**Product**

A benchtop rotary welding positioner: a motor-turned table, tilted by hand, that turns small pipes and flanges under a torch so that a round seam is laid in one pass.

**Who needs it**

- Small fabrication shops and trade schools that buy from welding dealers.
- A middle-priced tool. Cost matters a good deal, but dealers won't stock one that comes back.
- 3,000 a year.

**Work**

- 10 kg with the table level, 5 kg with it upright.
- Centres round work of 3 to 50 mm outside, or bores of 25 to 45 mm.
- Takes flanges up to 130 mm across, with bores of 35 mm or more, clamped to the table.

**Motion**

- 1 to 12 rpm, stepless, both ways, with 6 N m.
- Holds 6 N m when stopped or without power. Never restarts by itself.
- Tilts from 0 to 90 degrees. Locks without tools and holds 10 N m.

**Welding**

- Carries 70 A of return current, kept out of bearings, drive and earthed frame.
- Indoor use, with spatter and grinding dust.

**Fits**

- 120 V, 60 Hz, through an IEC C14 inlet; exposed metal of the mains enclosure earthed.
- Our foot pedal, with a 3-pin GX16 plug.
- Welder's return on an M8 bolt.
- Our torch stand, with four M6 bolts on a 40 mm square, left or right.

**Size**

- Within 300 x 360 mm on the bench and 340 mm high at any tilt.
- Under 12 kg with pedal and cord.

**Maker**

- A welding-equipment firm with assembly, welding, sheet-metal, machining and coating shops, and the usual suppliers of castings, mouldings, gears, heat treatment and electronics.

The designer's answer:

## What the work asks of two axes

Upright, 5 kg weighs about 50 N. The 10 N m at the tilt therefore allows its centre of gravity 200 mm from the tilt axis. Level, 10 kg may sit 100 mm behind that axis.

Turning takes 6 N m x 1.26 rad/s = 7.5 W, so a 20 W motor is enough. Torque, holding and the welding return are harder.

| Choice | Taken | Alternative | Why it loses |
|---|---|---|---|
| Head support | Cradle between two uprights, a clamp on each side | One side arm | One clamp holds about 7 N m, under the 10 asked |
| Clamp face | 15 degree cone | Flat disc, same mean radius | Two sides hold 8.6 N m |
| Drive | Planetary gear motor and spur pair | Gear motor straight on the spindle | A 36 mm head gives 2 N m, not 6 |
| Holding | Power-off brake on the motor | Worm gear | Holds by itself, but wastes much of the power in sliding and needs thrust bearings |
| Return | Brush on the table | Through spindle and bearings | Current pits the balls |

## A head that swings past its own controls

The tilt axis crosses the spindle 196 mm above the bench. The table face lies 39 mm above the axis and the jaw tops 86 mm, so the machine is 282 mm high when level. Upright, the 205 mm table reaches 196 + 102.5 = 299 mm.

The table tips to the rear. Its lower edge then comes down to 93 mm, below the control box's lid at 115 mm, but passes 9 mm behind it. The gear motor hangs parallel to the spindle and swings past the box's left side with about 9 mm to spare.

Base, uprights and cradle are 3 mm sheet. The base is a hat section with a deck 31 mm high; its rear corners carry the torch-stand holes.

## Locking the tilt with fingers

Fingers give an M6 wing screw about 1.2 N m, or 0.92 kN. It draws a phenolic cone on the trunnion into a steel boss. At a friction of 0.25 and a mean radius of 13.5 mm, the cone holds 0.25 x 920 x 0.0135 / (sin 15 + 0.25 cos 15) = 6.2 N m. A washer keyed to the trunnion adds about 1.2 N m and keeps the boss from turning the screw. Two sides hold over 14 N m, and still over 11 at a friction of 0.15.

Jammed nuts inside the cradle let each screw out by one turn only. The spring washers then still drag, by an estimated 3.5 N m or more.

A 10 mm square bar welded inside each upright stops the cradle at 0 and 90 degrees, 48 mm from the axis. A runaway 5 kg load is estimated at 1.3 kN on each bar. The contact is 2 x 14.1 mm, which gives 46 MPa.

## Six newton metres from a small gear motor

The gearhead gives 56 rpm and 2 N m. Gears of 25 and 115 teeth, module 1, make 4.6 to 1: 12.2 rpm at the table. Six newton metres need 6 / (4.6 x 0.95) = 1.4 N m.

The gearhead's shaft sets the limit. The tooth force is 6 / 0.0575 / cos 20 = 111 N, against 120 N allowed. Slots in the cradle let the motor bracket move to set the backlash.

A planetary head and spur gears run backwards, so the motor is bought with a 0.03 N m brake: 0.03 x 89 x 4.6 = 12 N m at the table.

Two 6002 bearings stand 19 mm apart. A 10 N m moment loads each with 10 / 0.019 = 530 N, which is light for this size. Their inner rings are clamped; the outer rings slide with 0.15 mm of end float, so the spindle nut never loads the balls.

## Keeping the arc out of the bearings

A 25 x 12.5 mm copper-graphite brush presses on the table's underside. At 70 A it carries 22 A/cm². Table, spindle and bearings are at the work's potential, but are a dead end:

- a phenolic sleeve 2 mm thick lies between bearings and housing;
- a phenolic bush with a 9 mm wall lies between hub and gear wheel;
- a pad and two bushes insulate the brush holder.

The brush also sizes the table. Flange clamps work inside it, the brush's outer corners run at a radius of 97 mm, and the rim lies at 102.5 mm.

## Gripping round work and flanges

A 63 mm three-jaw chuck is shut by a scroll of 4 mm pitch with two loose levers, each with a spring behind its tip. The tips close to 2 mm. Reversed, the stepped jaws take the larger sizes. The chuck sits on an M14 x 1 nose, and two set screws bite in a groove so that reversing can't unscrew it. For flanges it comes off, and three 6 mm slots take M5 clamp bolts.

## Materials and processes at 3,000 a year

Laser and press brake suit this volume without press tools. Most round pieces are turned from bar or tube.

| Pieces | Material | Process, and what it asks |
|---|---|---|
| Base, uprights, cradle | S235, 3 mm | Laser, bend, powder; 3 mm inside radii, holes near bends drilled afterwards |
| Motor bracket | S235, 3 mm | Laser, bend, zinc |
| Control box, lid, gear guard, mesh cover | DC01, 1.2 mm | Laser; box and lid bent |
| Bosses, bearing housing | 11SMnPb30 | Turn, drill, tap |
| Trunnions | S355 | Turn; weldable |
| Spindle, hub, chuck stub, chuck body | C45 | Turn; keyways, guides and threads as needed |
| Wheel, pinion | C45 | Turn, hob; pinion hardened |
| Table | S235 | Laser disc, turn, mill; brush track left bare |
| Jaws | C45 | Mill, harden, grind |
| Scroll ring, levers | 42CrMo4 | Turn; scroll milled, levers hardened |
| Friction washers, sleeve, wheel bush | Phenolic laminate | Turn dry from tube |
| Brush holder | A380 | Die cast with draft; brush way broached parallel |
| Spring clip | 301 stainless | Laser, bend |

Gear motor, bearings, brush and its spring, lever springs, 24 V supply, switches and connectors are bought.

## Wiring that follows the tilt

Mains goes through a C14 inlet, a 1 A fuse and the stop button to an enclosed 24 V, 1.5 A supply. Motor at its limit, brake and lamp take 0.78 + 0.08 + 0.01 = 0.87 A.

The speed board holds the motor's back EMF, so no encoder is needed. Its relay pulls in only with the run switch off and the pedal up. No two of its plugs are alike.

One four-core cord leaves the box through a strain-relief grommet, hangs in a loop behind the left upright and is clipped to the cradle. The two brush leads end in an M8 fork, and the welder's return is tied to the cradle so that it doesn't hang on the brush.

## Building and servicing

1. Weld trunnions and stop bars, mask the earth seats, coat, and press on the friction washers.
2. Build housing, spindle, wheel and gear motor into the cradle, and set the backlash.
3. Fit out the open control box on the right upright, and bolt both to the base.
4. Slide the cradle into the right boss, then the left upright onto the other trunnion.
5. Fit clamps and gear guard, trim the board on the running motor, and close the lid.
6. Add table, chuck and brush.

A worn brush comes out from below when two clip tabs are pinched.

## Check against the brief

The pawl called for below is not yet in the model that follows, and it can't be released until it is.

| Target | Verdict |
|---|---|
| 10 kg level, 5 kg upright | Clamps and bearings carry it within the centre-of-gravity limits above, less the head's own imbalance, which has yet to be worked out; the jaws' grip on long work is to be tested |
| 3 to 50 mm outside, 25 to 45 mm bores | Met: 2 to 58, 22 to 65 |
| Flanges to 130 mm, bore 35 | Met: about 145 mm, over a 28 mm centre |
| 1 to 12 rpm, both ways | Top speed 12.2 rpm by the motor's nominal speed; 12 rpm under 6 N m and steadiness at 1 rpm to be tested |
| 6 N m turning | Torque met: 1.4 of the gearhead's 2 N m. Shaft load not shown: 111 of 120 N before the drag of brush and bearings, which must be measured; if it takes the rest, the gear motor needs a stronger shaft |
| 6 N m held without power | Met; the brake alone is good for 12 N m |
| No self-restart | Provided by the relay; to be tested |
| Tilt 0 to 90, 10 N m, no tools | Met: over 11 N m at low friction |
| 70 A, insulated | Brush rated 80 A; insulation to be tested. The bare M8 fork hangs with its edge about 1 mm above the earthed lid, so the joint needs an insulating boot, which the model lacks |
| Spatter and dust | Gears covered, bearings behind gaps of 1 mm; to be tested |
| Mains inlet, pedal, return, stand | Met: C14; 3-pin GX16; fork with an 8.4 mm slot for M8; four 6.5 mm holes on a 40 mm square in each rear corner |
| Earthing | Box and lid have bare earth points; continuity to the other exposed metal, such as the pedal socket's shell, to be tested. Paint and film would break it, so the box is masked before coating and left bare inside where the socket's nut, the metal toggles and its floor screws seat, and so are the uprights under the washers of their feet and pivot bosses, to earth the frame |
| 300 x 360 x 340 mm | Met, plugs not counted: 270 wide, about 330 deep where the motor's wires swing out in front, and about 320 high at most, part-tilted with the chuck levers in |
| Under 12 kg | Met: 10.6 kg with pedal and cord |
| Middle price, no returns | Not costed, which must be done before release; life of gears, brush and clamp cones to be tested |

Weak spots, which I accept except where something must change:

- Oil on the friction cones would eat the clamp's margin, so the journals get a dry film instead of grease.
- With the clamps eased, 5 kg at the jaw tips pulls 4.2 N m, so a hand must steady the head. Catching it when the hand lets go is missed. That takes a sprung pawl between cradle and upright; its teeth have to be worked out for 10 N m and a drop of one tooth, and lowering the head will then take a second hand.
- At the driver's 8 N m peak the pinion loads its shaft with 148 N, above the running limit. The driver must be limited to about 6.4 N m, or the gear motor's maker asked to allow the peak.
- Clamp bolts must stand within a radius of 75 mm, so that their nuts under the table clear the brush. The slots run out to 87 mm and must be shortened to 77.5 mm, so that no bolt can stand further out.
- The chuck levers must come out before the upright table turns. Friction would keep a plain one in its hole, so each has a spring of 1.5 N/mm that pushes it out once it is let go: 10 mm of squeeze give 15 N at first, and the 3 mm left as the tip comes free still give 4.5 N. The hand has to press against that while it turns the scroll. To be tested with grinding dust in the hole.
- The nose is solid, so purge gas can't come through the spindle.

design.py (build123d, millimetres) builds the pieces and their assembly, and ends with product, the parts list, where each made piece names the folder of its shop programs. Its other words: bodies: what moves as one, the first standing still; joins: how the copies of a body hold; joints: a tree, each at 0 in the pose drawn; after: joints that move first; holds_by: the pair that keeps a setting, or hand, or load; loose: taken away before the rest moves; flexible: thin and springy; stops: copies that meet at the end of a range; couples: gears, screws, belts and cables; followers: pushed along until they touch; springs: their two ends; cables: drawn only; order: each copy with the way it comes from, and how far; show: about six seconds of the product at work; comes_out: pulls right out; carries: the load of its use; yearly: how many are made in a year; spec: the ratings, loads, sizes and flows of such a product; turn: leaves its place by turning; drives: what moves each axis; tools: tool points with their payload. Part 1 of 3:

FILE: design.py
"""Benchtop rotary welding positioner hand-tilted cradle, motor-turned table, lever scroll chuck."""
import math

from build123d import *


LOW = (Align.CENTER, Align.CENTER, Align.MIN)
HIGH = (Align.CENTER, Align.CENTER, Align.MAX)
SIDES = (-1, 1)  # left, right


def polar(r, angle):
    return r * math.cos(math.radians(angle)), r * math.sin(math.radians(angle))


# Frame sheet and the two axes
SHEET, BEND_R = 3, 3
BEND = SHEET + BEND_R
AXIS_Y, AXIS_Z = -27, 196  # where the tilt axis crosses the spindle
TILT = 90  # from level to upright
CLEAR = {3: 3.4, 4: 4.5, 5: 5.5, 6: 6.6}  # clearance holes, medium
PITCH = {3: 0.5, 4: 0.7, 5: 0.8, 6: 1}  # coarse threads
CLINCH = {4: (5.4, 7.9, 2), 6: (8.7, 11, 4)}  # self-clinching nuts: shank, body, height
WASHER = {4: (4.3, 9, 0.8), 5: (5.3, 10, 1), 6: (6.4, 12, 1.6), 10: (10.5, 25, 4)}  # bore, outside, thickness
SPRING_WASHER = {3: (3.1, 5.6, 1), 4: (4.1, 7, 1.2), 5: (5.1, 8.8, 1.6), 6: (6.1, 9.9, 1.6)}  # DIN 7980
LID_WASHER = (4.3, 9, 1)  # DIN 6796 conical spring washer, pressed flat
NUT = {3: (5.5, 2.4), 4: (7, 3.2), 5: (8, 2.5), 6: (10, 3)}  # across flats, height; the M5 and M6 are thin nuts
SUNK = {3: (6.3, 5.5), 4: (9.4, 8.4)}  # ISO 7046: countersink, head

# Base
BASE_L, BASE_W = 319, 270
DECK_W, DECK_Z = 244, 31
FLANGE_CUT = (4, 15)
BENCH_HOLE, BENCH_GRID = 7, (258, 259)
STAND_HOLE, STAND_GRID, STAND_AT = 6.5, 40, (92.5, 127.5)  # for a torch stand in either rear corner

# Uprights: from the inner face, the tilt axis and the deck
UPRIGHT_X = 89.5
UPRIGHT_H, UPRIGHT_REAR, UPRIGHT_TOP, UPRIGHT_TOE, UPRIGHT_R = 185, 26, -62, -122, 9
LIP_W, LIP_TAPER, LIP_DROP = 14, 19, 2.5
FOOT_W, FOOT_CUT = 23, (10, 16)
FOOT_RELIEF = 3  # the foot's bend ends short of the lip, for the punch
FOOT_HOLES = [(15.5, 9), (15.5, -90)]
PIVOT_Z = AXIS_Z - DECK_Z
TOGGLES = [(-29, 93), (-29, 52)]  # y, z: run, direction
TOGGLE_HOLE = 12.2
TOGGLE_KEY = (0.9, 1.8)  # deep, wide: a tongue in the box's hole keeps the switch from turning

# Tilt joint: along the axis, outward from the cradle's side
CRADLE_W = 163
BOSS_D, BOSS_T, BOSS_NOSE_D, BOSS_L = 42, 6, 23, 11
BOSS_PCD, BOSS_BORE = 34, 15
# Fingers give a wing screw 1.2 N m and 0.92 kN, which draws the conical friction washer into the boss and the keyed clamp washer against its nose.
# The two clamps hold 14.5 N m at a friction of 0.25 on the dry cones and 0.15 under the clamp washers, and 11.5 N m with 0.15 everywhere.
CONE_D, CONE_ANGLE, CONE_L = 28, 15, 4.5  # at the boss's face; half angle; depth of the socket and length of the washer
CONE_SEAT, CONE_GAP = 23, 0.8  # the washer's bore; the gap between boss and trunnion's flange, which is left for wear
LAMINATE_PRESS = 0.08  # interference of every press fit in laminate
TRUNNION_T = UPRIGHT_X - BOSS_T - CRADLE_W / 2
TRUNNION_D, TRUNNION_L = BOSS_BORE - 0.1, TRUNNION_T + BOSS_L - 1
TENON_D, TENON_FLATS, TENON_L, TENON_PLAY = 10, 8, 2.4, 0.2  # on the trunnion's end: two flats turn the clamp washer with the cradle
TRUNNION_SEAT, TRUNNION_TAIL = 15, 5.5  # welded inside the cradle
TRUNNION_TAIL_D = TRUNNION_SEAT - 0.1
WING_D, WING_L, WING_SPAN, WING_H = 6, 30, 35, 17
CLAMP_WASHER_D, CLAMP_WASHER_T, CLAMP_SPRING = 20, 2, (6.1, 11.8, 1.6)
WING_TRAVEL = 1  # to two jammed nuts inside the cradle. The spring washer rises 1.6, so the eased clamps still drag with 3.5 N m or more

# Cradle: from the crossing of the axes
CRADLE_L, CRADLE_TOP, CRADLE_END_LOW, CRADLE_SIDE_LOW = 144, 19, -20.5, -17
CRADLE_UNDER = CRADLE_TOP - SHEET
SEAM = 0.25
WINDOW_X, WINDOW_Y = -42, (-56, -21)
SPARE_HOLE = (-19, -7.5)  # the welder's return is tied here, so that it doesn't hang on the brush

# Tilt stops: a bar is welded slantwise inside each upright; the cradle's side lands on one mitred end at level, on the other when upright.
# 5 kg that run away against the eased clamps put 1.3 kN at most on each bar, and 46 MPa on its mitre
STOP_BAR_W, STOP_BAR_L = 10, 54
STOP_BAR_R = math.hypot(CRADLE_SIDE_LOW, CRADLE_SIDE_LOW) + (STOP_BAR_L - STOP_BAR_W) / 2  # from the tilt axis to its middle

# Spur pair and gear motor
MODULE, PINION_Z, WHEEL_Z, BACKLASH = 1, 25, 115, 0.05
RATIO = WHEEL_Z / PINION_Z
MOTOR_ANGLE = 211
MOTOR_AT = polar(MODULE * (PINION_Z + WHEEL_Z) / 2, MOTOR_ANGLE)
MOTOR_FACE = -18
MOTOR_D, GEARHEAD_L, CAN_D, CAN_L = 36, 33, 35.6, 50
MOTOR_PILOT, MOTOR_PILOT_H, MOTOR_PCD, MOTOR_THREAD_L = 22, 2.5, 28, 7
MOTOR_SHAFT_D, MOTOR_SHAFT_L, MOTOR_FLAT = 8, 20, 7
MOTOR_TABS, MOTOR_END = 15, -GEARHEAD_L - CAN_L  # from the axis to each terminal; the can's end
MOTOR_TAB_L = 8  # the terminals take a capacitor's lead at their root, and a receptacle beyond it
CAPACITOR, CAPACITOR_AT, CAPACITOR_RISE = (2.5, 4, 3.5), 6, 2  # its body; from the terminal; over the can's end
LEAD_D, LEAD_PITCH, LEAD_LAP = 0.5, 2.5, 2.8  # the capacitor's leads, and the length of each that is soldered
BRAKE_D, BRAKE_L, BRAKE_TABS = 24, 14, 4  # the gear motor's own holding brake, on the can's end
PINION_LOW, PINION_W, PINION_L, PINION_HUB, PINION_SCREW = -13, 10, 17, 18, 13
PINION_ROOT, SET_SCREW_L = 0.8, 6
WHEEL_W, WHEEL_BORE = 10, 46
HUB_TOP, HUB_L, HUB_D, HUB_STEP, HUB_FLANGE_D, HUB_FLANGE_T = -1, 14, 28, 1, 32, 1  # the wheel's hub
KEY, BUSH_KEY = (5, 12, 3, 2.3), (4, 8, 2.5, 1.8)  # DIN 6885, for hub and wheel: width, length, depth in the shaft and in the bore

# Motor bracket: from the crossing of the axes
BRACKET_X, BRACKET_Y, BRACKET_R = (-76.5, -44), (-65, -18), 2
LEG_X, LEG_W, LEG_FOOT, LEG_HOLE = -74, 14, 23, 15.5
BRACKET_SCREWS = [(LEG_X + LEG_W / 2, BRACKET_Y[1] + LEG_HOLE), (BRACKET_X[1] + LEG_HOLE, BRACKET_Y[0] + LEG_W / 2)]
BRACKET_PLAY = 1.6  # the slots set the backlash; a hex key reaches their screws through the table's slots
COVER_T, COVER_R = 1.2, 2  # the mesh cover shuts the cradle's window from below, and lies between the cradle and the bracket's feet
COVER = [(-75, -65), (-21, -65), (-21, -50), (-38, -17), (-58, 5), (-75, 5)]

# Gear guard, inside the cradle's skirt: from the crossing of the axes
POST_L, POST_THREAD_L, POST_R = 30, 10, 66
GUARD_T, GUARD_TOP, GUARD_GAP = 1.2, CRADLE_UNDER - POST_L, 1.5  # it follows the motor bracket's plate and legs at this gap
GUARD_X, GUARD_Y, GUARD_BORE = 77, 67, 54
GUARD_NOTCH = (15, 6)  # wide, deep: clear of the brush holder's lower nut, which carries the welding voltage
GUARD_POSTS = [polar(POST_R, angle) for angle in (30, 330, 150)]  # the last one carries the motor cord's clip
CORD_D, CORD_CLIP_T, CORD_CLIP_W, CORD_CLIP_X = 6, 1.2, 10, 11

# Spindle, housing and bearings 6002: heights from the crossing of the axes
BEARING_BORE, BEARING_D, BEARING_W, BEARING_RING = 15, 32, 9, 20.4
HOUSING_Z, HOUSING_L, HOUSING_D, HOUSING_BORE = 1, 23, 40, 36
HOUSING_FLANGE_D, HOUSING_FLANGE_T, HOUSING_PCD = 64, 6, 52
SEAT_D, END_FLOAT = BEARING_D + 0.01, 0.15  # H7: the outer rings slide, and the lower one stands off its shoulder, so the nut never loads the balls
SHOULDER_D, SHOULDER_Z = 20, 27
SPACER_L, SPACER_BORE = SHOULDER_Z - HUB_TOP - 2 * BEARING_W, 15.1
JOURNAL_D, WHEEL_SEAT_D = BEARING_BORE + 0.005, BEARING_BORE - 0.02  # k5, g7
SPINDLE_THREAD, SPINDLE_END = 10, -32
SPINDLE_FLANGE_D, SPINDLE_FLANGE_T = 56, 5
PILOT_BORE, PILOT_H = 18, 3.5  # the spindle centres the table in the chuck stub
KEY_Z = HUB_TOP - HUB_L / 2

# Table
TABLE_D, TABLE_T, TABLE_FACE, TABLE_BORE = 205, 6, 39, 28
TABLE_UNDER = TABLE_FACE - TABLE_T
SLOT_W, SLOT_R = 6, (39, 84)
TABLE_TAP_R, TABLE_TAP_SINK, TABLE_SCREW_R = 49, 7, 23
TABLE_TURN = 36

# Insulation, under the table where the work can't bridge it and spatter doesn't fall: table, spindle and bearings are at the work's potential,
# and no welding current can leave them for the gears or the earthed frame
SLEEVE_D, SLEEVE_BORE, SLEEVE_L = HOUSING_BORE - 0.06, 28, SHOULDER_Z - HUB_TOP  # between bearings and housing; the play is for the epoxy
BUSH_FLANGE_D = 50  # between hub and wheel
PAD_T, PAD = 0.5, (31, 33)  # behind the brush holder
BOLT_BUSH, BOLT_BUSH_HOLE = (5.2, 7, 3, 11, 1.2), 7.2  # round the holder's bolts: bore, shank and its length, flange and its thickness

# Chuck stub, pressed into the table from below: from the table's face
STUB_D, STUB_H = TABLE_BORE - 0.1, 2.5
STUB_SEAT_D, STUB_FLANGE_D, STUB_FLANGE_T, STUB_RECESS = TABLE_BORE + 0.05, 34, 1.5, 4
NOSE_THREAD, NOSE_L, REGISTER_D, REGISTER_L = 14, 17, 14.1, 8  # M14 x 1 lathe chuck nose
LOCK_Z, LOCK_W, LOCK_D, LOCK_ANGLES = 3.7, 4.2, 13, (30, 120)  # two M4 set screws bite in a groove of the register, so the chuck can't unscrew

# Chuck K01-63: from the body's underside
CHUCK_D, CHUCK_H, CHUCK_BORE, CHUCK_FLOOR = 63, 11.5, 16, -2.5
SPIGOT_D, SPIGOT_L = 28, 20
CHUCK_Z = TABLE_FACE + STUB_H + SPIGOT_L
CIRCLIP_D, CIRCLIP_T, CIRCLIP_SLOT = 26.6, 1.5, 1.6  # DIN 471 28 x 1.5
GUIDE_W, GUIDE_NECK, GUIDE_UNDERCUT, TONGUE = 8, 5.6, 8.4, (3.5, 8.5)
LEVER_HOLE, LEVER_HOLE_L, LEVER_SINK, BODY_HOLE_Z = 5.5, 8, 6.3, 5.5
RING_D, RING_LOW, RING_BAND, RING_STEP_D, RING_FLOOR, RING_TOP = 68, -11, 7.5, 64, -2.4, -0.1
RING_HOLE_Z = RING_LOW + RING_BAND / 2
CIRCLIP_Z = RING_LOW - 0.05
SCROLL_PITCH, RIDGE_W, RIDGE_ARCS = 4, 1.9, 23  # the spiral is struck in arcs of 60 degrees; it shuts the jaws clockwise, as the nose tightens
JAW_L, JAW_W, JAW_NECK, JAW_LOW, JAW_PLAY = 25, GUIDE_W - 0.06, 5.2, 0.1, 0.03
JAW_STEPS = [(10, 24.5, 12), (17.5, 20, 18), (JAW_L, 15.5, None)]  # end, height, radius of the gripping face
JAW_SHUT, JAW_OPEN, JAW_TIP = 1, 15, 2  # the tips' distance from the axis
JAW_HEEL, JAW_EDGE = 1.4, 0.4
EDGE_START = 1.5  # a tread's chamfer begins so far from the step behind it
NOTCH_W, NOTCH_DEEP, SERRATIONS = 1, 0.7, (11.5, 14, 16.5, 19, 21.5)
STEP_NOTCHES = (0, 2.1)  # over each tread: the relief at the root, and the serration of the gripping face
DOT_D, DOT_DEEP, DOT_FIRST, DOT_PITCH = 1.2, 0.3, 1.5, 1.6  # one to three dots pair each jaw with its guide; reversed, jaws 2 and 3 change guides
TOOTH_T, TOOTH_R, TOOTH_LOW, TOOTH_FIRST, TEETH = 1.9, 12, -2, 4, 5
CHUCK_TURN, RING_TURN = 24, -4
RIDGE_ANGLE = CHUCK_TURN - RING_TURN + 60
RIDGE_R = JAW_TIP + TOOTH_FIRST + SCROLL_PITCH * (2.5 - 1 / 6)  # where the ridge starts
LEVER_D, LEVER_L, LEVER_TIP, LEVER_NECK_D, LEVER_GRIP, LEVER_GROOVE = 11, 77, 7, 8, 19, 47
LEVER_GROOVE_W, LEVER_GROOVE_D = 2, 9.6
LEVER_SPRING = (6.1, 7.5, 0.8, 7)  # bore, outside, pitch when pressed, coils: it pushes the lever out of its hole once it is let go
LEVER_SHANK_D, LEVER_SEAT_L = 5.9, 1.6  # inside the spring; the length that its last two coils grip
LEVER_SHOULDER = LEVER_TIP + LEVER_SPRING[2] * LEVER_SPRING[3]

# Brush gear: from the cradle's front wall and the bottom of the brush box
HOLDER_X, HOLDER_Z = 5, -8
HOLDER_W, HOLDER_T, HOLDER_LOW, HOLDER_H = 31, 8.5, -13, 25.5
BRUSH_BOX_W, BRUSH_BOX_Y = 29.6, -25.7
LAND_W, LAND_T = 22.5, 0.6  # the raised strip on the brush box's front
NOSE_W, NOSE_Y, NOSE_H, HOLDER_WALL, DRAFT, CORE_DRAFT = 20, -37, 22.5, 2, 1, 2.5
POCKET_Y = (NOSE_Y + HOLDER_WALL, -25)
LATCH_WINDOW_W, LATCH_SILL = 8.5, 4.5
BRUSH_W, BRUSH_T, BRUSH_L, BRUSH_Y, BRUSH_PLAY = 25, 12.5, 43, -16.75, 0.2
BRUSH_LOW = TABLE_UNDER - HOLDER_Z - BRUSH_L
BRUSH_LEAD_X = 9
T_SLOT_W, T_SLOT_T, T_SLOT_LIP, HOLDER_BOLTS = 8.4, 4, 2.5, (-5, 12)  # the holder slides on two bolt heads
CLIP_T, CLIP_W, CLIP_R, CLIP_TOP = 0.5, 14, 2, 20
CLIP_OUTER_END, CLIP_KINK, CLIP_INNER_END, CLIP_KINK_ANGLE = -18, -18, -29.5, 12
LATCH_W, LATCH_ROOT, LATCH_ANGLE, LATCH_GAP = 6, 16, 6, 0.6
COIL_D, COIL_W, COIL_T, COIL_RIVET_Z, COIL_SLOT = 12, 10, 0.15, 13, 11

# Control box: from the middle of the floor's underside
BOX_W, BOX_L, BOX_H, BOX_T, BOX_R = 122, 140, 80, 1.2, 1.2
BOX_BEND = BOX_T + BOX_R
BOX_LIFT = 3
BOX_CORNER = 2  # the side walls' rear top corners are rounded, clear of the lid's bend
BOX_AT = Vector(UPRIGHT_X - BOX_W / 2, -73, DECK_Z + BOX_LIFT)
BOX_FLANGE, LID_SCREW_X, LID_SCREW_IN = 16, 52, 8.5
BOX_SCREWS, BOX_STANDOFF_D = [(-52, -46), (9, -42), (-52, 28), (22, 38)], 7.1  # where a driver reaches the floor of the full box
SOCKET_AT, LAMP_AT, STOP_AT, KNOB_AT, INLET_AT = (-35.5, 57), (-3.5, 57), (26.5, 57), (34, 24), (-29.5, 21)  # x, z
PANEL_HOLES = [(SOCKET_AT, 16.2), (LAMP_AT, 12.2), (STOP_AT, 16.2), (KNOB_AT, 7.3)]
INLET_CUT, INLET_SCREWS = (27.5, 20, 2), 40  # IEC 60320 C14
KNOB_TAB = 7.8
GROMMET_AT, GROMMET_HOLE, EARTH_AT, FUSE_AT = (15, 39), (11.1, 10), (54, 8), (-59, 67)  # y, z
SIDE_HOLES, SIDE_HOLE = [(-39, 60.5), (3.5, 18)], 5
LINER, LINER_AT, LINER_T, LINER_HOLE = (80, 62), (-12, 39), 0.5, 16  # shuts the side holes from inside
SUPPLY_SIZE, SUPPLY_AT, SUPPLY_GRID, SUPPLY_PITCH = (58, 85, 33), (-16.5, 15.5), (40, 60), 8.5
DRIVER_HOLE = 8
LID_STUD_AT = (-30, -4)  # the lid's earth stud, flush under the label
BOARD_SIZE, BOARD_AT, BOARD_GRID = (42, 80, 1.6), (36.5, -11), (34, 72)
BOARD_HOLE, BOARD_R, STANDOFF_D, STANDOFF_L = 3.2, 2, 4.2, 8
VH, XH, PH = 3.96, 2.5, 2  # pitches of the JST series; no two plugs have the same series and number of pins, so no lead fits another's place
PLUGS = {"supply": (14, 25, 90, 2, VH), "motor": (-7, 33.7, 180, 3, VH),
         "brake": (9, 34.3, 90, 2, XH), "run": (16, -4, 90, 3, XH), "direction": (-15.5, 21.5, 90, 4, XH),
         "lamp": (16, -25, 90, 2, PH), "speed": (5, -32, 90, 3, PH), "pedal": (16, -15.5, 90, 4, PH)}  # x, y, angle, pins, pitch
FILM_T, PANEL_FILM, SWITCH_FILM, SWITCH_FILM_AT = 0.25, (120, 78), (97, 70), (-58.5, 74)
LABEL, LABEL_AT = (88, 53), (2.5, -23.5)


def bent(path, t, r):
    """Section of a sheet t thick that lies left of the path, with the inner radius r at each bend."""
    near = [Vector(*p) for p in path]
    normals = [(b - a).normalized().rotate(Axis.Z, 90) for a, b in zip(near, near[1:])]
    pairs = list(zip(normals[:1] + normals, normals + normals[-1:]))
    far = [p + (a + b) * t / (1 + a.dot(b)) for p, (a, b) in zip(near, pairs)]
    with BuildSketch(mode=Mode.PRIVATE) as section:
        Polygon(*near, *far[::-1], align=None)
        for p, q, (a, b) in list(zip(near, far, pairs))[1:-1]:
            outer, inner = (p, q) if a.cross(b).Z > 0 else (q, p)
            fillet(section.vertices().sort_by_distance(inner)[0], r)
            fillet(section.vertices().sort_by_distance(outer)[0], r + t)
    return section.sketch


def half_section(*outline):
    """The half section of a turned piece, from (diameter, height) corners."""
    with BuildSketch(Plane.XZ, mode=Mode.PRIVATE) as section:
        Polygon(*[(d / 2, z) for d, z in outline], align=None)
    return section.sketch


def drill_point(d):
    return d / 2 / math.tan(math.radians(118 / 2))


def drilled(d, depth, sink=0):
    """A blind hole from z = 0 down, countersunk to that diameter."""
    mouth = [(sink, 0), (d, (d - sink) / 2)] if sink else [(d, 0)]
    with BuildPart(mode=Mode.PRIVATE) as hole:
        revolve(half_section((0, 0), *mouth, (d, -depth), (0, -depth - drill_point(d))), Axis.Z)
    return hole.part


def spur_outline(teeth):
    """Involute teeth of 20 degrees, one of them on +x."""
    pitch_r = MODULE * teeth / 2
    base_r, tip_r, root_r = pitch_r * math.cos(math.radians(20)), pitch_r + MODULE, pitch_r - 1.25 * MODULE
    roll = lambda r: math.tan(a := math.acos(min(base_r / r, 1))) - a
    half = lambda r: math.degrees((math.pi * MODULE / 2 - BACKLASH) / 2 / pitch_r + roll(pitch_r) - roll(r))
    foot_r, step = max(base_r, pitch_r - MODULE), 360 / teeth
    root_half = half(foot_r) + math.degrees(0.2 * MODULE / root_r)
    with BuildSketch(mode=Mode.PRIVATE) as outline:
        with BuildLine():
            for mid in (k * step for k in range(teeth)):
                for side in SIDES:
                    Line(polar(root_r, mid + side * root_half), polar(foot_r, mid + side * half(foot_r)))
                    ThreePointArc(*[polar(r, mid + side * half(r)) for r in (foot_r, pitch_r, tip_r)])
                Line(polar(tip_r, mid - half(tip_r)), polar(tip_r, mid + half(tip_r)))
                Line(polar(root_r, mid + root_half), polar(root_r, mid + step - root_half))
        make_face()
    return outline.sketch


# ---------------------------------------------------------------- frame

def make_base():
    inside, under = DECK_W / 2 - SHEET, DECK_Z - SHEET
    hat = bent([(-BASE_W / 2, 0), (-inside, 0), (-inside, under), (inside, under), (inside, 0), (BASE_W / 2, 0)], SHEET, BEND_R)
    with BuildPart() as base:
        extrude(Plane.XZ * hat, amount=BASE_L / 2, both=True)
        with BuildSketch():
            for sx in SIDES:
                for sy in SIDES:
                    x, y = sx * BASE_W / 2, sy * BASE_L / 2
                    Polygon((x, y), (x - sx * FLANGE_CUT[0], y), (x, y - sy * FLANGE_CUT[1]), align=None)
            with GridLocations(*BENCH_GRID, 2, 2):
                Circle(BENCH_HOLE / 2)
            with Locations(*[(side * STAND_AT[0], STAND_AT[1]) for side in SIDES]):
                with GridLocations(STAND_GRID, STAND_GRID, 2, 2):
                    Circle(STAND_HOLE / 2)
            with Locations(*[(side * (UPRIGHT_X + x), AXIS_Y + y) for side in SIDES for x, y in FOOT_HOLES]):
                Circle(CLINCH[6][0] / 2)
            with Locations(*[(BOX_AT.X + x, BOX_AT.Y + y) for x, y in BOX_SCREWS]):
                Circle(BOX_STANDOFF_D / 2)  # for the control box
            with Locations((BOX_AT.X + SUPPLY_AT[0], BOX_AT.Y + SUPPLY_AT[1])):
                with GridLocations(*SUPPLY_GRID, 2, 2):
                    Circle(DRIVER_HOLE / 2)  # the power supply's screws come out through the deck
        extrude(amount=DECK_Z, mode=Mode.SUBTRACT)
    return base.part


def upright_blank():
    """The right upright without the switch holes: plate, outward foot and lip."""
    slope = math.atan2(UPRIGHT_TOP - UPRIGHT_TOE, UPRIGHT_H)
    edge = lambda z: UPRIGHT_TOE + z * math.tan(slope) + BEND / math.cos(slope)  # where the lip's bend begins
    lip_l = (UPRIGHT_H - BEND) / math.cos(slope)
    along = Vector(0, math.sin(slope), math.cos(slope))
    lip_end = Plane((0, edge(BEND), BEND), x_dir=(1, 0, 0), z_dir=along)
    lip_face = Plane(lip_end.from_local_coords((0, -BEND, 0)), x_dir=along, z_dir=lip_end.y_dir)
    with BuildPart() as upright:
        with BuildSketch(Plane.YZ) as plate:
            Polygon((edge(BEND), BEND), (UPRIGHT_REAR, BEND), (UPRIGHT_REAR, UPRIGHT_H), (edge(UPRIGHT_H), UPRIGHT_H), align=None)
            fillet(plate.vertices().sort_by_distance((UPRIGHT_REAR, UPRIGHT_H))[0], UPRIGHT_R)
        extrude(amount=SHEET)
        with BuildSketch(Plane.XZ.offset(-UPRIGHT_REAR)):
            with Locations((BEND, BEND)):
                Circle(BEND)
                Circle(BEND_R, mode=Mode.SUBTRACT)
                Rectangle(BEND, BEND, align=(Align.MAX, Align.MAX), mode=Mode.INTERSECT)
        extrude(amount=UPRIGHT_REAR - edge(BEND) - FOOT_RELIEF)
        with BuildSketch():
            Polygon((BEND, UPRIGHT_TOE), (FOOT_W - FOOT_CUT[0], UPRIGHT_TOE), (FOOT_W, UPRIGHT_TOE + FOOT_CUT[1]),
                    (FOOT_W, UPRIGHT_REAR - FOOT_CUT[1]), (FOOT_W - FOOT_CUT[0], UPRIGHT_REAR), (BEND, UPRIGHT_REAR), align=None)
            with Locations(*FOOT_HOLES):
                Circle(CLEAR[6] / 2, mode=Mode.SUBTRACT)
        extrude(amount=SHEET)
        with BuildSketch(lip_end):
            with Locations((BEND, 0)):
                Circle(BEND)
                Circle(BEND_R, mode=Mode.SUBTRACT)
                Rectangle(BEND, BEND, align=(Align.MAX, Align.MAX), mode=Mode.INTERSECT)
        extrude(amount=lip_l)
        with BuildSketch(lip_face):
            Polygon((-LIP_DROP, BEND), (lip_l, BEND), (lip_l - LIP_TAPER, LIP_W), (-LIP_DROP, LIP_W), align=None)
        extrude(amount=SHEET)
        with BuildSketch(Plane.YZ):
            with Locations((0, PIVOT_Z)):
                Circle(BOSS_NOSE_D / 2 + 0.15)
                with PolarLocations(BOSS_PCD / 2, 3, start_angle=30):
                    Circle(CLEAR[4] / 2)
        extrude(amount=SHEET, mode=Mode.SUBTRACT)
    return upright.part


def make_left_upright():
    with BuildPart() as upright:
        add(upright_blank())
        mirror(about=Plane.YZ, mode=Mode.REPLACE)
    return upright.part


def make_right_upright():
    with BuildPart() as upright:
        add(upright_blank())
        with BuildSketch(Plane.YZ):
            with Locations(*[(y - AXIS_Y, z - DECK_Z) for y, z in TOGGLES]):
                Circle(TOGGLE_HOLE / 2 + 0.4)
        extrude(amount=SHEET, mode=Mode.SUBTRACT)
    return upright.part


def cone(depth):
    """A corner of the clamp's cone, so deep in the boss."""
    return CONE_D - 2 * depth * math.tan(math.radians(CONE_ANGLE)), depth


BOSS_OUTSIDE = [(BOSS_NOSE_D - 1.2, BOSS_L), (BOSS_NOSE_D, BOSS_L - 0.6), (BOSS_NOSE_D, BOSS_T), (BOSS_D - 1, BOSS_T), (BOSS_D, BOSS_T - 0.5), (BOSS_D, 0.3), (BOSS_D - 0.6, 0)]
BOSS_INSIDE = [cone(0), cone(CONE_L), (BOSS_BORE + 1.2, CONE_L), (BOSS_BORE, CONE_L + 0.6), (BOSS_BORE, BOSS_L)]


def make_pivot_boss():
    with BuildPart() as boss:
        revolve(half_section(*BOSS_OUTSIDE, *BOSS_INSIDE), Axis.Z)
        with BuildSketch():
            with PolarLocations(BOSS_PCD / 2, 3, start_angle=60):
                Circle(4 / 2)  # M4
        extrude(amount=BOSS_T, mode=Mode.SUBTRACT)
    return boss.part


TRUNNION_END, CONE_BACK, CONE_SEAT_D = TRUNNION_L + TENON_L, TRUNNION_T - CONE_GAP, CONE_SEAT + LAMINATE_PRESS
TRUNNION_FRONT = [(TENON_D - 0.6, TRUNNION_END), (TENON_D, TRUNNION_END - 0.3), (TENON_D, TRUNNION_L), (TRUNNION_D - 1.2, TRUNNION_L), (TRUNNION_D, TRUNNION_L - 0.6),
                  (TRUNNION_D, CONE_BACK + CONE_L), (CONE_SEAT_D - 0.8, CONE_BACK + CONE_L), (CONE_SEAT_D, CONE_BACK + CONE_L - 0.4), (CONE_SEAT_D, CONE_BACK), (BOSS_D, CONE_BACK)]
TRUNNION_BACK = [(BOSS_D, 0), (TRUNNION_TAIL_D, 0), (TRUNNION_TAIL_D, 0.6 - TRUNNION_TAIL), (TRUNNION_TAIL_D - 1.2, -TRUNNION_TAIL)]


def make_trunnion():
    """The friction washer's seat is knurled straight."""
    with BuildPart() as trunnion:
        revolve(half_section(*TRUNNION_FRONT, *TRUNNION_BACK, (WING_D, -TRUNNION_TAIL), (WING_D, TRUNNION_END)), Axis.Z)
        with Locations(*[(0, side * (TENON_FLATS + TENON_D) / 2, TRUNNION_L) for side in SIDES]):
            Box(TENON_D, TENON_D, TENON_L, align=LOW, mode=Mode.SUBTRACT)
    return trunnion.part


FRICTION_TOP = CONE_L - CONE_GAP


def make_friction_washer():
    with BuildPart() as washer:
        revolve(half_section(cone(FRICTION_TOP), cone(-CONE_GAP), (CONE_SEAT, -CONE_GAP), (CONE_SEAT, FRICTION_TOP)), Axis.Z)
    return washer.part


def make_clamp_washer():
    with BuildPart() as washer:
        Cylinder(CLAMP_WASHER_D / 2, CLAMP_WASHER_T, align=LOW)
        with BuildSketch():  # for the trunnion's tenon
            Circle((TENON_D + TENON_PLAY) / 2)
            Rectangle(CLAMP_WASHER_D, TENON_FLATS + TENON_PLAY, mode=Mode.INTERSECT)
        extrude(amount=CLAMP_WASHER_T, mode=Mode.SUBTRACT)
    return washer.part


def make_stop_bar():
    x, y = STOP_BAR_L / 2, STOP_BAR_W / 2
    with BuildPart() as bar:
        with BuildSketch():
            Polygon((STOP_BAR_W - x, -y), (x - STOP_BAR_W, -y), (x, y), (-x, y), align=None)
        extrude(amount=STOP_BAR_W / 2, both=True)
    return bar.part


# ---------------------------------------------------------------- cradle and drive

def cradle_mitres(x, y, flat):
    """What is cut from the bends of the end walls, so that they reach over the corners."""
    with BuildSketch(mode=Mode.PRIVATE) as wedge:
        Polygon((1, 0), (2 * BEND, 0), (0, 2 * BEND), (0, 1), align=None)
    with BuildPart(mode=Mode.PRIVATE) as mitres:
        add(Plane((x - BEND, y - BEND, flat), x_dir=(0, 0, 1), z_dir=(1, 0, 0)) * Solid.extrude_linear_with_rotation(wedge.face(), (0, 0, 0), (0, 0, BEND), -90))
        mirror(about=Plane.XZ)
        mirror(about=Plane.YZ)
    return mitres.part


def make_cradle():
    x, y, flat = CRADLE_W / 2, CRADLE_L / 2, CRADLE_TOP - BEND
    sides = bent([(x, CRADLE_SIDE_LOW), (x, CRADLE_TOP), (-x, CRADLE_TOP), (-x, CRADLE_SIDE_LOW)], SHEET, BEND_R)
    ends = bent([(y, CRADLE_END_LOW), (y, CRADLE_TOP), (-y, CRADLE_TOP), (-y, CRADLE_END_LOW)], SHEET, BEND_R)
    with BuildPart() as cradle:
        extrude(Plane.YZ * ends, amount=x, both=True)
        with Locations(*[(side * (x - BEND / 2), 0, flat) for side in SIDES]):
            Box(BEND, CRADLE_L - 2 * BEND, BEND, align=LOW, mode=Mode.SUBTRACT)
        add(cradle_mitres(x, y, flat), mode=Mode.SUBTRACT)
        extrude(Plane.XZ * sides, amount=y - BEND - SEAM, both=True)
        with Locations(*[(side * (x - SHEET / 2), 0, flat) for side in SIDES]):
            Box(SHEET, CRADLE_L - 2 * (SHEET + SEAM), flat - CRADLE_SIDE_LOW, align=HIGH)
        with BuildSketch(Plane.XY.offset(flat)):
            with Locations((WINDOW_X, WINDOW_Y[0])):  # the window over the pinion
                window = Rectangle(WINDOW_X + x - BEND, WINDOW_Y[1] - WINDOW_Y[0], align=(Align.MAX, Align.MIN))
            fillet(window.vertices().group_by(Axis.X)[-1], 1.5)
            Circle(HOUSING_D / 2 + 0.15)
            with PolarLocations(HOUSING_PCD / 2, 4, start_angle=45):
                Circle(CLEAR[5] / 2)
            with Locations(*GUARD_POSTS):
                Circle(CLEAR[4] / 2)
            with Locations(*BRACKET_SCREWS):
                SlotCenterToCenter(BRACKET_PLAY, CLEAR[4], rotation=MOTOR_ANGLE)
        extrude(amount=BEND, mode=Mode.SUBTRACT)
        with BuildSketch(Plane.XZ.offset(-WINDOW_Y[0])):  # the window runs on to the middle of the bend
            Polygon((BEND - x, flat), (BEND - x, CRADLE_TOP + 1), (-x - 1, CRADLE_TOP + 1), align=None)
        extrude(amount=WINDOW_Y[0] - WINDOW_Y[1], mode=Mode.SUBTRACT)
        with BuildSketch(Plane.YZ):
            Circle(TRUNNION_SEAT / 2)
        extrude(amount=x, both=True, mode=Mode.SUBTRACT)
        with BuildSketch(Plane.XZ.offset(y)):
            with Locations(SPARE_HOLE):
                Circle(CLEAR[5] / 2)
            with Locations(*[(HOLDER_X, HOLDER_Z + z) for z in HOLDER_BOLTS]):
                Circle(BOLT_BUSH_HOLE / 2)
        extrude(amount=-SHEET, mode=Mode.SUBTRACT)
    return cradle.part


def make_motor_bracket():
    """Its origin is the middle of the gearhead's face."""
    (x0, x1), (y0, y1) = [[v - at for v in pair] for pair, at in zip((BRACKET_X, BRACKET_Y), MOTOR_AT)]
    under = CRADLE_UNDER - COVER_T - MOTOR_FACE - SHEET
    leg = lambda edge: bent([(edge - 1, 0), (edge + BEND, 0), (edge + BEND, under), (edge + LEG_FOOT, under)], SHEET, BEND_R)
    with BuildPart() as bracket:
        with BuildSketch() as plate:
            Polygon((x0, y0), (x1, y0), (x1, y1), (x0, y1), align=None)
            fillet(plate.vertices().sort_by_distance((x0, y0))[0], BRACKET_R)
            Circle(MOTOR_PILOT / 2 + 0.1, mode=Mode.SUBTRACT)
            with PolarLocations(MOTOR_PCD / 2, 4, start_angle=45):
                Circle(CLEAR[3] / 2, mode=Mode.SUBTRACT)
        extrude(amount=SHEET)
        extrude(Plane.YZ.offset(LEG_X - MOTOR_AT[0]) * leg(y1), amount=LEG_W)
        extrude(Plane.XZ.offset(-y0) * leg(x1), amount=-LEG_W)
        with Locations(*[(x - MOTOR_AT[0], y - MOTOR_AT[1], under + SHEET) for x, y in BRACKET_SCREWS]):
            Hole(CLINCH[4][0] / 2, SHEET)
    return bracket.part


def make_mesh_cover():
    with BuildPart() as cover:
        with BuildSketch() as plate:
            Polygon(*COVER, align=None)
            fillet(plate.vertices(), COVER_R)
            with Locations(*BRACKET_SCREWS):
                Circle(CLEAR[4] / 2, mode=Mode.SUBTRACT)
        extrude(amount=COVER_T)
    return cover.part


def make_gear_guard():
    x, y = BRACKET_X[1] + GUARD_GAP, BRACKET_Y[1] + GUARD_GAP  # beside the bracket's plate
    leg_x, leg_y = LEG_X + LEG_W + GUARD_GAP, BRACKET_Y[0] + LEG_W + GUARD_GAP  # beside its legs
    with BuildPart() as guard:
        with BuildSketch() as plate:
            Polygon((GUARD_X, -GUARD_Y), (GUARD_X, GUARD_Y), (-GUARD_X, GUARD_Y), (-GUARD_X, y + BEND), (leg_x, y + BEND), (leg_x, y), (x, y),
                    (x, leg_y), (x + BEND, leg_y), (x + BEND, -GUARD_Y), align=None)
            with Locations((HOLDER_X, -GUARD_Y)):
                Rectangle(*GUARD_NOTCH, align=(Align.CENTER, Align.MIN), mode=Mode.SUBTRACT)
            fillet(plate.vertices(), GUARD_GAP)
            Circle(GUARD_BORE / 2, mode=Mode.SUBTRACT)
            with Locations(*GUARD_POSTS):
                Circle(CLEAR[4] / 2, mode=Mode.SUBTRACT)
        extrude(amount=GUARD_T)
    return guard.part


FLANGE_TOP = CRADLE_UNDER - HOUSING_Z
HOUSING_UPPER = [(HOUSING_D - 1.2, HOUSING_L), (HOUSING_D, HOUSING_L - 0.6), (HOUSING_D, FLANGE_TOP), (HOUSING_FLANGE_D - 1, FLANGE_TOP), (HOUSING_FLANGE_D, FLANGE_TOP - 0.5)]
HOUSING_LOWER = [(HOUSING_FLANGE_D, FLANGE_TOP - HOUSING_FLANGE_T + 0.5), (HOUSING_FLANGE_D - 1, FLANGE_TOP - HOUSING_FLANGE_T), (HOUSING_D, FLANGE_TOP - HOUSING_FLANGE_T), (HOUSING_D, 0.6), (HOUSING_D - 1.2, 0)]
HOUSING_INSIDE = [(HOUSING_BORE + 0.8, HOUSING_L), (HOUSING_BORE, HOUSING_L - 0.4), (HOUSING_BORE, 0)]


def make_bearing_housing():
    with BuildPart() as housing:
        revolve(half_section(*HOUSING_UPPER, *HOUSING_LOWER, *HOUSING_INSIDE[::-1]), Axis.Z)
        with Locations((0, 0, FLANGE_TOP)):
            with PolarLocations(HOUSING_PCD / 2, 4, start_angle=45):
                Hole(5 / 2, HOUSING_FLANGE_T)  # M5
    return housing.part


SLEEVE_COLLAR = HOUSING_Z + HOUSING_L - HUB_TOP
SLEEVE_OUTSIDE = [(SLEEVE_D - 0.8, 0), (SLEEVE_D, 0.4), (SLEEVE_D, SLEEVE_COLLAR), (HOUSING_D, SLEEVE_COLLAR), (HOUSING_D, SLEEVE_L)]
LOWER_SEAT, UPPER_SEAT = [[(SEAT_D + 1, end), (SEAT_D, end + inward * 0.5), (SEAT_D, end + inward * deep), (SLEEVE_BORE, end + inward * deep)]
                          for end, inward, deep in ((0, 1, BEARING_W + END_FLOAT), (SLEEVE_L, -1, BEARING_W))]


def make_bearing_sleeve():
    with BuildPart() as sleeve:
        revolve(half_section(*SLEEVE_OUTSIDE, *UPPER_SEAT, *LOWER_SEAT[::-1]), Axis.Z)
    return sleeve.part


def make_bearing_spacer():
    with BuildPart() as spacer:
        Cylinder(SHOULDER_D / 2, SPACER_L, align=LOW)
        with Locations((0, 0, SPACER_L)):
            CounterSinkHole(SPACER_BORE / 2, SPACER_BORE / 2 + 0.2, counter_sink_angle=90)
    return spacer.part


WHEEL_SEAT_END = HUB_TOP - HUB_L + 0.5
RELIEF_W = 2  # beside each fine thread

CENTRE_D = 2.5  # centre holes of 60 degrees
CENTRE_L = CENTRE_D * math.cos(math.radians(30))
SPINDLE_RELIEF_D = SPINDLE_THREAD - 1.6
SPINDLE_FLANGE_Z, PILOT_D, PILOT_TOP = TABLE_UNDER - SPINDLE_FLANGE_T, PILOT_BORE - 0.03, TABLE_UNDER + PILOT_H
SPINDLE_TAIL = [(SPINDLE_THREAD - 1.6, SPINDLE_END), (SPINDLE_THREAD, SPINDLE_END + 0.8), (SPINDLE_THREAD, WHEEL_SEAT_END), (WHEEL_SEAT_D - 0.8, WHEEL_SEAT_END),
                (WHEEL_SEAT_D, WHEEL_SEAT_END + 0.4), (WHEEL_SEAT_D, HUB_TOP - 0.5), (JOURNAL_D, HUB_TOP), (JOURNAL_D, SHOULDER_Z), (SHOULDER_D, SHOULDER_Z),
                (SHOULDER_D, SPINDLE_FLANGE_Z), (SPINDLE_FLANGE_D - 1, SPINDLE_FLANGE_Z), (SPINDLE_FLANGE_D, SPINDLE_FLANGE_Z + 0.5)]
SPINDLE_HEAD = [(SPINDLE_FLANGE_D, TABLE_UNDER - 0.5), (SPINDLE_FLANGE_D - 1, TABLE_UNDER), (PILOT_D, TABLE_UNDER), (PILOT_D, PILOT_TOP - 0.6), (PILOT_D - 1.2, PILOT_TOP)]


def key_seat(key, d, z):
    """The pocket for a key, on +x of a shaft of that diameter, with its middle at that height."""
    w, length, deep, _ = key
    with BuildPart(mode=Mode.PRIVATE) as seat:
        with BuildSketch(Plane.YZ.offset(d / 2 - deep)):
            with Locations((0, z)):
                SlotOverall(length, w, rotation=90)
        extrude(amount=w)
    return seat.part


def keyway(key, d, length):
    """The groove for a key, on +x of a bore of that diameter."""
    w, _, _, deep = key
    return Box(d / 2 + deep, w, length, align=(Align.MIN, Align.CENTER, Align.MIN), mode=Mode.PRIVATE)


def make_spindle():
    with BuildPart() as spindle:
        revolve(half_section((0, SPINDLE_END + CENTRE_L), (CENTRE_D, SPINDLE_END), *SPINDLE_TAIL, *SPINDLE_HEAD, (0, PILOT_TOP)), Axis.Z)
        with Locations((0, 0, WHEEL_SEAT_END)):
            Cylinder(SPINDLE_THREAD / 2, RELIEF_W, align=HIGH, mode=Mode.SUBTRACT)
            Cylinder(SPINDLE_RELIEF_D / 2, RELIEF_W, align=HIGH)
        add(key_seat(KEY, BEARING_BORE, KEY_Z), mode=Mode.SUBTRACT)
        with Locations((0, 0, TABLE_UNDER)):
            with PolarLocations(TABLE_SCREW_R, 3, start_angle=60):
                Hole(4 / 2, SPINDLE_FLANGE_T)  # M4
    return spindle.part


WHEEL_D, PINION_D = MODULE * (WHEEL_Z + 2), MODULE * (PINION_Z + 2)
WHEEL_HIGH = HUB_L - HUB_STEP  # heights from the hub's lower end
WHEEL_LOW = WHEEL_HIGH - WHEEL_W
HUB_SEAT_D, BUSH_SEAT_D = HUB_D + LAMINATE_PRESS, WHEEL_BORE + LAMINATE_PRESS
HUB_OUTSIDE = [(SHOULDER_D, HUB_L), (SHOULDER_D, WHEEL_HIGH), (HUB_SEAT_D - 1, WHEEL_HIGH), (HUB_SEAT_D, WHEEL_HIGH - 0.5), (HUB_SEAT_D, HUB_FLANGE_T), (HUB_FLANGE_D, HUB_FLANGE_T), (HUB_FLANGE_D, 0)]
HUB_INSIDE = [(BEARING_BORE + 1, HUB_L), (BEARING_BORE, HUB_L - 0.5), (BEARING_BORE, 0)]


def make_wheel_hub():
    """The bush's seat is knurled straight."""
    with BuildPart() as hub:
        revolve(half_section(*HUB_OUTSIDE, *HUB_INSIDE[::-1]), Axis.Z)
        add(keyway(KEY, BEARING_BORE, HUB_L), mode=Mode.SUBTRACT)
    return hub.part


BUSH_OUTSIDE = [(BUSH_SEAT_D - 0.8, WHEEL_HIGH), (BUSH_SEAT_D, WHEEL_HIGH - 0.4), (BUSH_SEAT_D, WHEEL_LOW), (BUSH_FLANGE_D, WHEEL_LOW), (BUSH_FLANGE_D, HUB_FLANGE_T)]
BUSH_INSIDE = [(HUB_D + 1, HUB_FLANGE_T), (HUB_D, HUB_FLANGE_T + 0.5), (HUB_D, WHEEL_HIGH)]
BUSH_KEY_Z = WHEEL_LOW + WHEEL_W / 2


def make_wheel_bush():
    with BuildPart() as bush:
        revolve(half_section(*BUSH_OUTSIDE, *BUSH_INSIDE), Axis.Z)
        add(key_seat(BUSH_KEY, WHEEL_BORE, BUSH_KEY_Z), mode=Mode.SUBTRACT)
    return bush.part


WHEEL_INSIDE = [(WHEEL_BORE + 1, 0), (WHEEL_BORE, 0.5), (WHEEL_BORE, WHEEL_W)]


def make_wheel():
    with BuildPart() as wheel:
        extrude(spur_outline(WHEEL_Z), amount=WHEEL_W)
        revolve(half_section((0, 0), *WHEEL_INSIDE, (0, WHEEL_W)), Axis.Z, mode=Mode.SUBTRACT)
        add(keyway(BUSH_KEY, WHEEL_BORE, WHEEL_W), mode=Mode.SUBTRACT)
    return wheel.part


def make_pinion():
    with BuildPart() as pinion:
        extrude(spur_outline(PINION_Z), amount=PINION_W)
        Cylinder(PINION_HUB / 2, PINION_L, align=LOW)
        chamfer(pinion.edges().group_by(Axis.Z)[-1], 0.5)
        fillet(pinion.faces().filter_by(Axis.Z).sort_by(Axis.Z)[1].inner_wires().edges(), PINION_ROOT)
        with Locations(Location((0, 0, 0), (180, 0, 0))):
            CounterSinkHole(MOTOR_SHAFT_D / 2, MOTOR_SHAFT_D / 2 + 0.5, counter_sink_angle=90)
        with BuildSketch(Plane.YZ):
            with Locations((0, PINION_SCREW)):
                Circle(4 / 2)  # M4 set screw
        extrude(amount=PINION_HUB, mode=Mode.SUBTRACT)
    return pinion.part


# ---------------------------------------------------------------- table and chuck

TABLE_EDGE, TABLE_STEP = 0.4, STUB_FLANGE_T + 0.1
TABLE_SEAT = [(STUB_FLANGE_D + 0.4, 0), (STUB_FLANGE_D + 0.4, TABLE_STEP), (TABLE_BORE + 0.8, TABLE_STEP), (TABLE_BORE, TABLE_STEP + 0.4)]


def make_table():
    with BuildPart() as table:
        Cylinder(TABLE_D / 2, TABLE_T, align=LOW)
        chamfer(table.edges().filter_by(GeomType.CIRCLE), TABLE_EDGE)
        revolve(half_section((0, 0), *TABLE_SEAT, (TABLE_BORE, TABLE_T), (0, TABLE_T)), Axis.Z, mode=Mode.SUBTRACT)
        with BuildSketch():
            with PolarLocations(sum(SLOT_R) / 2, 3):
                SlotCenterToCenter(SLOT_R[1] - SLOT_R[0], SLOT_W)
        extrude(amount=TABLE_T, mode=Mode.SUBTRACT)
        with Locations((0, 0, TABLE_T)):
            with PolarLocations(TABLE_TAP_R, 3, start_angle=60):
                CounterSinkHole(6 / 2, TABLE_TAP_SINK / 2, counter_sink_angle=90)  # M6
            with PolarLocations(TABLE_SCREW_R, 3, start_angle=60):
                CounterSinkHole(CLEAR[4] / 2, SUNK[4][0] / 2, counter_sink_angle=90)
    return table.part


NOSE_RELIEF_D, STUB_SHOULDER = NOSE_THREAD - 1.6, TABLE_STEP - TABLE_T
STUB_LOW = STUB_SHOULDER - STUB_FLANGE_T
STUB_OUTSIDE = [(NOSE_THREAD - 1.6, STUB_H + NOSE_L), (NOSE_THREAD, STUB_H + NOSE_L - 0.8), (NOSE_THREAD, STUB_H + REGISTER_L + RELIEF_W), (REGISTER_D - 0.03, STUB_H + REGISTER_L),
                (REGISTER_D - 0.03, STUB_H), (STUB_D - 0.6, STUB_H), (STUB_D, STUB_H - 0.3), (STUB_D, 0.5), (STUB_SEAT_D, 0), (STUB_SEAT_D, STUB_SHOULDER),
                (STUB_FLANGE_D, STUB_SHOULDER), (STUB_FLANGE_D, STUB_LOW)]
STUB_INSIDE = [(PILOT_BORE + 0.8, STUB_LOW), (PILOT_BORE, STUB_LOW + 0.4), (PILOT_BORE, STUB_LOW + STUB_RECESS)]
STUB_GROOVES = [(NOSE_RELIEF_D, STUB_H + REGISTER_L, RELIEF_W), (LOCK_D, STUB_H + LOCK_Z - LOCK_W / 2, LOCK_W)]  # diameter, start, width


def make_chuck_stub():
    with BuildPart() as stub:
        revolve(half_section((0, STUB_H + NOSE_L), *STUB_OUTSIDE, *STUB_INSIDE, (0, STUB_LOW + STUB_RECESS)), Axis.Z)
        for d, z, w in STUB_GROOVES:
            revolve(half_section((d, z), (STUB_D, z), (STUB_D, z + w), (d, z + w)), Axis.Z, mode=Mode.SUBTRACT)
    return stub.part


CHUCK_EDGE = 0.8
CHUCK_BACK = [(SPIGOT_D - 1.05, -SPIGOT_L), (SPIGOT_D - 0.05, 0.5 - SPIGOT_L), (SPIGOT_D - 0.05, 0), (CHUCK_D - 0.6, 0), (CHUCK_D, 0.3)]
CHUCK_MOUTH = [(REGISTER_D, REGISTER_L - SPIGOT_L), (REGISTER_D, 0.6 - SPIGOT_L), (REGISTER_D + 1.2, -SPIGOT_L)]


def dots(number, start=0):
    return [start + DOT_FIRST + k * DOT_PITCH for k in range(number)]


GUIDES = (0, -120, -240)  # of jaws 1, 2 and 3
GUIDE_DOTS = [polar(r, angle) for k, angle in enumerate(GUIDES) for r in dots(k + 1, CHUCK_BORE / 2)]


def radial(r, angle, z):
    """On a rim, facing outward."""
    return Plane((*polar(r, angle), z), z_dir=polar(1, angle)).location


def make_chuck_body():
    face = [(CHUCK_D, CHUCK_H - CHUCK_EDGE), (CHUCK_D - 2 * CHUCK_EDGE, CHUCK_H), (CHUCK_BORE, CHUCK_H), (CHUCK_BORE, CHUCK_FLOOR)]
    thread = [(NOSE_THREAD, CHUCK_FLOOR), (NOSE_THREAD, REGISTER_L - SPIGOT_L)]
    groove = [(CIRCLIP_D, CIRCLIP_Z), (CHUCK_D, CIRCLIP_Z), (CHUCK_D, CIRCLIP_Z - CIRCLIP_SLOT), (CIRCLIP_D, CIRCLIP_Z - CIRCLIP_SLOT)]
    with BuildPart() as body:
        revolve(half_section(*CHUCK_BACK, *face, *thread, *CHUCK_MOUTH), Axis.Z)
        revolve(half_section(*groove), Axis.Z, mode=Mode.SUBTRACT)
        for angle in GUIDES:
            with BuildSketch(Plane.YZ.rotated((0, 0, angle))):  # a jaw's guide
                for w, low, high in ((GUIDE_UNDERCUT, CHUCK_FLOOR, TONGUE[0]), (GUIDE_NECK, *TONGUE), (GUIDE_W, TONGUE[1], CHUCK_H)):
                    with Locations((0, low)):
                        Rectangle(w, high - low, align=(Align.CENTER, Align.MIN))
            extrude(amount=CHUCK_D / 2, mode=Mode.SUBTRACT)
            with Locations(radial(CHUCK_D / 2, angle + 60, BODY_HOLE_Z)):
                add(drilled(LEVER_HOLE, LEVER_HOLE_L, LEVER_SINK), mode=Mode.SUBTRACT)
        with Locations(*[(x, y, CHUCK_FLOOR) for x, y in GUIDE_DOTS]):
            add(drilled(DOT_D, DOT_DEEP), mode=Mode.SUBTRACT)
        with Locations(*[radial(SPIGOT_D / 2, angle, LOCK_Z - SPIGOT_L) for angle in LOCK_ANGLES]):
            Hole(4 / 2, SPIGOT_D / 2 - 4)  # M4
    return body.part


def spiral_arc(k, offset=0):
    """Centre, radius and first angle of the k-th arc of the scroll's ridge, which widens clockwise; offset outward from its middle."""
    step, angle = SCROLL_PITCH / 6, RIDGE_ANGLE - 60 * k
    return polar(step, angle - 120), RIDGE_R + (k + 0.5) * step + offset, angle


RING_OUTSIDE = [(RING_STEP_D, RING_LOW + RING_BAND), (RING_D - 1, RING_LOW + RING_BAND), (RING_D, RING_LOW + RING_BAND - 0.5), (RING_D, RING_LOW + 0.5), (RING_D - 1, RING_LOW)]


def make_scroll_ring():
    """The rim is knurled straight over its band."""
    with BuildPart() as ring:
        revolve(half_section((SPIGOT_D, RING_FLOOR), (RING_STEP_D, RING_FLOOR), *RING_OUTSIDE, (SPIGOT_D + 0.6, RING_LOW), (SPIGOT_D, RING_LOW + 0.3)), Axis.Z)
        with BuildSketch(Plane.XY.offset(RING_FLOOR)):
            with BuildLine():
                outer, inner = [[CenterArc(*spiral_arc(k, side * RIDGE_W / 2), -60) for k in range(RIDGE_ARCS)] for side in (1, -1)]
                TangentArc(outer[-1] @ 1, inner[-1] @ 1, tangent=outer[-1] % 1)
                TangentArc(outer[0] @ 0, inner[0] @ 0, tangent=-(outer[0] % 0))
            make_face()
        extrude(amount=RING_TOP - RING_FLOOR)
        with Locations(*[radial(RING_D / 2, 60 * k, RING_HOLE_Z) for k in range(6)]):
            add(drilled(LEVER_HOLE, LEVER_HOLE_L, LEVER_SINK), mode=Mode.SUBTRACT)
    return ring.part


JAW_LAND = JAW_SHUT * math.tan(math.radians(60))  # half the flat on the tip: the three jaws meet on their bevels
JAW_BEVEL = (JAW_W / 2 - JAW_LAND) / math.tan(math.radians(60))
JAW_SIDE = [(0, JAW_LAND), (JAW_BEVEL, JAW_W / 2), (JAW_L - JAW_HEEL, JAW_W / 2), (JAW_L, JAW_W / 2 - 2 * JAW_HEEL)]


def jaw_teeth(number):
    """Each jaw's teeth lie a third of the pitch further out than those of the one before."""
    return [TOOTH_FIRST + SCROLL_PITCH * (k + (number - 1) / 3) for k in range(TEETH)]


def tread_chamfer(tread, start):
    """What is taken from the rim of a tread, from x = start outward."""
    with BuildPart(mode=Mode.PRIVATE) as kept:
        extrude(tread, amount=-2 * JAW_EDGE)
        chamfer(kept.edges().group_by(Axis.Z)[-1], JAW_EDGE)
    with BuildPart(mode=Mode.PRIVATE) as rim:
        extrude(tread, amount=-2 * JAW_EDGE)
        add(kept.part, mode=Mode.SUBTRACT)
        split(bisect_by=Plane.YZ.offset(start))
    return rim.part


def jaw(number):
    top = JAW_STEPS[0][1]
    with BuildPart() as part:
        with BuildSketch(Plane.XY.offset(JAW_LOW)):
            Polygon(*[(x, -y) for x, y in JAW_SIDE], *JAW_SIDE[::-1], align=None)
        extrude(amount=top - JAW_LOW)
        for (end, _, radius), (_, tread, _) in zip(JAW_STEPS, JAW_STEPS[1:]):
            for r, low, rise in ((radius, 0, top), *[(radius - NOTCH_DEEP, z, NOTCH_W) for z in STEP_NOTCHES]):  # a step and its notches
                with BuildSketch(Plane.XY.offset(tread + low)):
                    with Locations((end - radius, 0)):
                        Rectangle(2 * JAW_L, GUIDE_W, align=(Align.MIN, Align.CENTER))
                        Circle(r, mode=Mode.SUBTRACT)
                extrude(amount=rise, mode=Mode.SUBTRACT)
        chamfer(part.edges().group_by(Axis.Z)[-1], JAW_EDGE)
        for (end, _, _), (_, tread, _) in zip(JAW_STEPS, JAW_STEPS[1:]):
            add(tread_chamfer(part.faces().filter_by(Plane.XY).filter_by_position(Axis.Z, tread - 0.1, tread + 0.1)[0], end + EDGE_START), mode=Mode.SUBTRACT)
        with Locations(*[(x, 0, JAW_LOW) for x in dots(number)]):
            add(drilled(DOT_D, DOT_DEEP), rotation=(180, 0, 0), mode=Mode.SUBTRACT)
        with Locations(*[(0, 0, z) for z in SERRATIONS]):
            Box(2 * NOTCH_DEEP, GUIDE_W, NOTCH_W, align=LOW, mode=Mode.SUBTRACT)
        with Locations(*[(JAW_L / 2, side * (JAW_NECK + GUIDE_W) / 2, TONGUE[0] - JAW_PLAY) for side in SIDES]):
            Box(JAW_L, GUIDE_W, TONGUE[1] - TONGUE[0] + 2 * JAW_PLAY, align=LOW, mode=Mode.SUBTRACT)
        for x in jaw_teeth(number):
            with BuildSketch(Plane.XY.offset(TOOTH_LOW)):  # lens-shaped, so that the jaw can be reversed
                with Locations((x, 0)):
                    Rectangle(SCROLL_PITCH, JAW_W)
                for side in SIDES:
                    with Locations((x + side * (TOOTH_R - TOOTH_T / 2), 0)):
                        Circle(TOOTH_R, mode=Mode.INTERSECT)
            extrude(amount=JAW_LOW - TOOTH_LOW)
    return part.part


def make_first_jaw():
    return jaw(1)


def make_second_jaw():
    return jaw(2)


def make_third_jaw():
    return jaw(3)


LEVER_TIP_D = LEVER_HOLE - 0.2
LEVER_SEAT_D = LEVER_SPRING[0] + 0.08
LEVER_OUTSIDE = [(LEVER_TIP_D - 1, 0), (LEVER_TIP_D, 0.5), (LEVER_TIP_D, LEVER_TIP), (LEVER_SHANK_D, LEVER_TIP + (LEVER_SHANK_D - LEVER_TIP_D) / 2),
                 (LEVER_SHANK_D, LEVER_SHOULDER - LEVER_SEAT_L), (LEVER_SEAT_D, LEVER_SHOULDER - LEVER_SEAT_L + 0.3), (LEVER_SEAT_D, LEVER_SHOULDER), (LEVER_NECK_D, LEVER_SHOULDER),
                 (LEVER_D, LEVER_GRIP), (LEVER_D, LEVER_L - 0.8), (LEVER_D - 1.6, LEVER_L)]


def make_lever():
    """Both grips are diamond-knurled. Hardened, since 150 N of hand puts 560 MPa into the root of the tip."""
    low, high = LEVER_GROOVE - LEVER_GROOVE_W / 2, LEVER_GROOVE + LEVER_GROOVE_W / 2
    with BuildPart() as lever:
        revolve(half_section((0, CENTRE_L), (CENTRE_D, 0), *LEVER_OUTSIDE, (0, LEVER_L)), Axis.Z)
        revolve(half_section((LEVER_GROOVE_D, low), (LEVER_D, low), (LEVER_D, high), (LEVER_GROOVE_D, high)), Axis.Z, mode=Mode.SUBTRACT)
    return lever.part
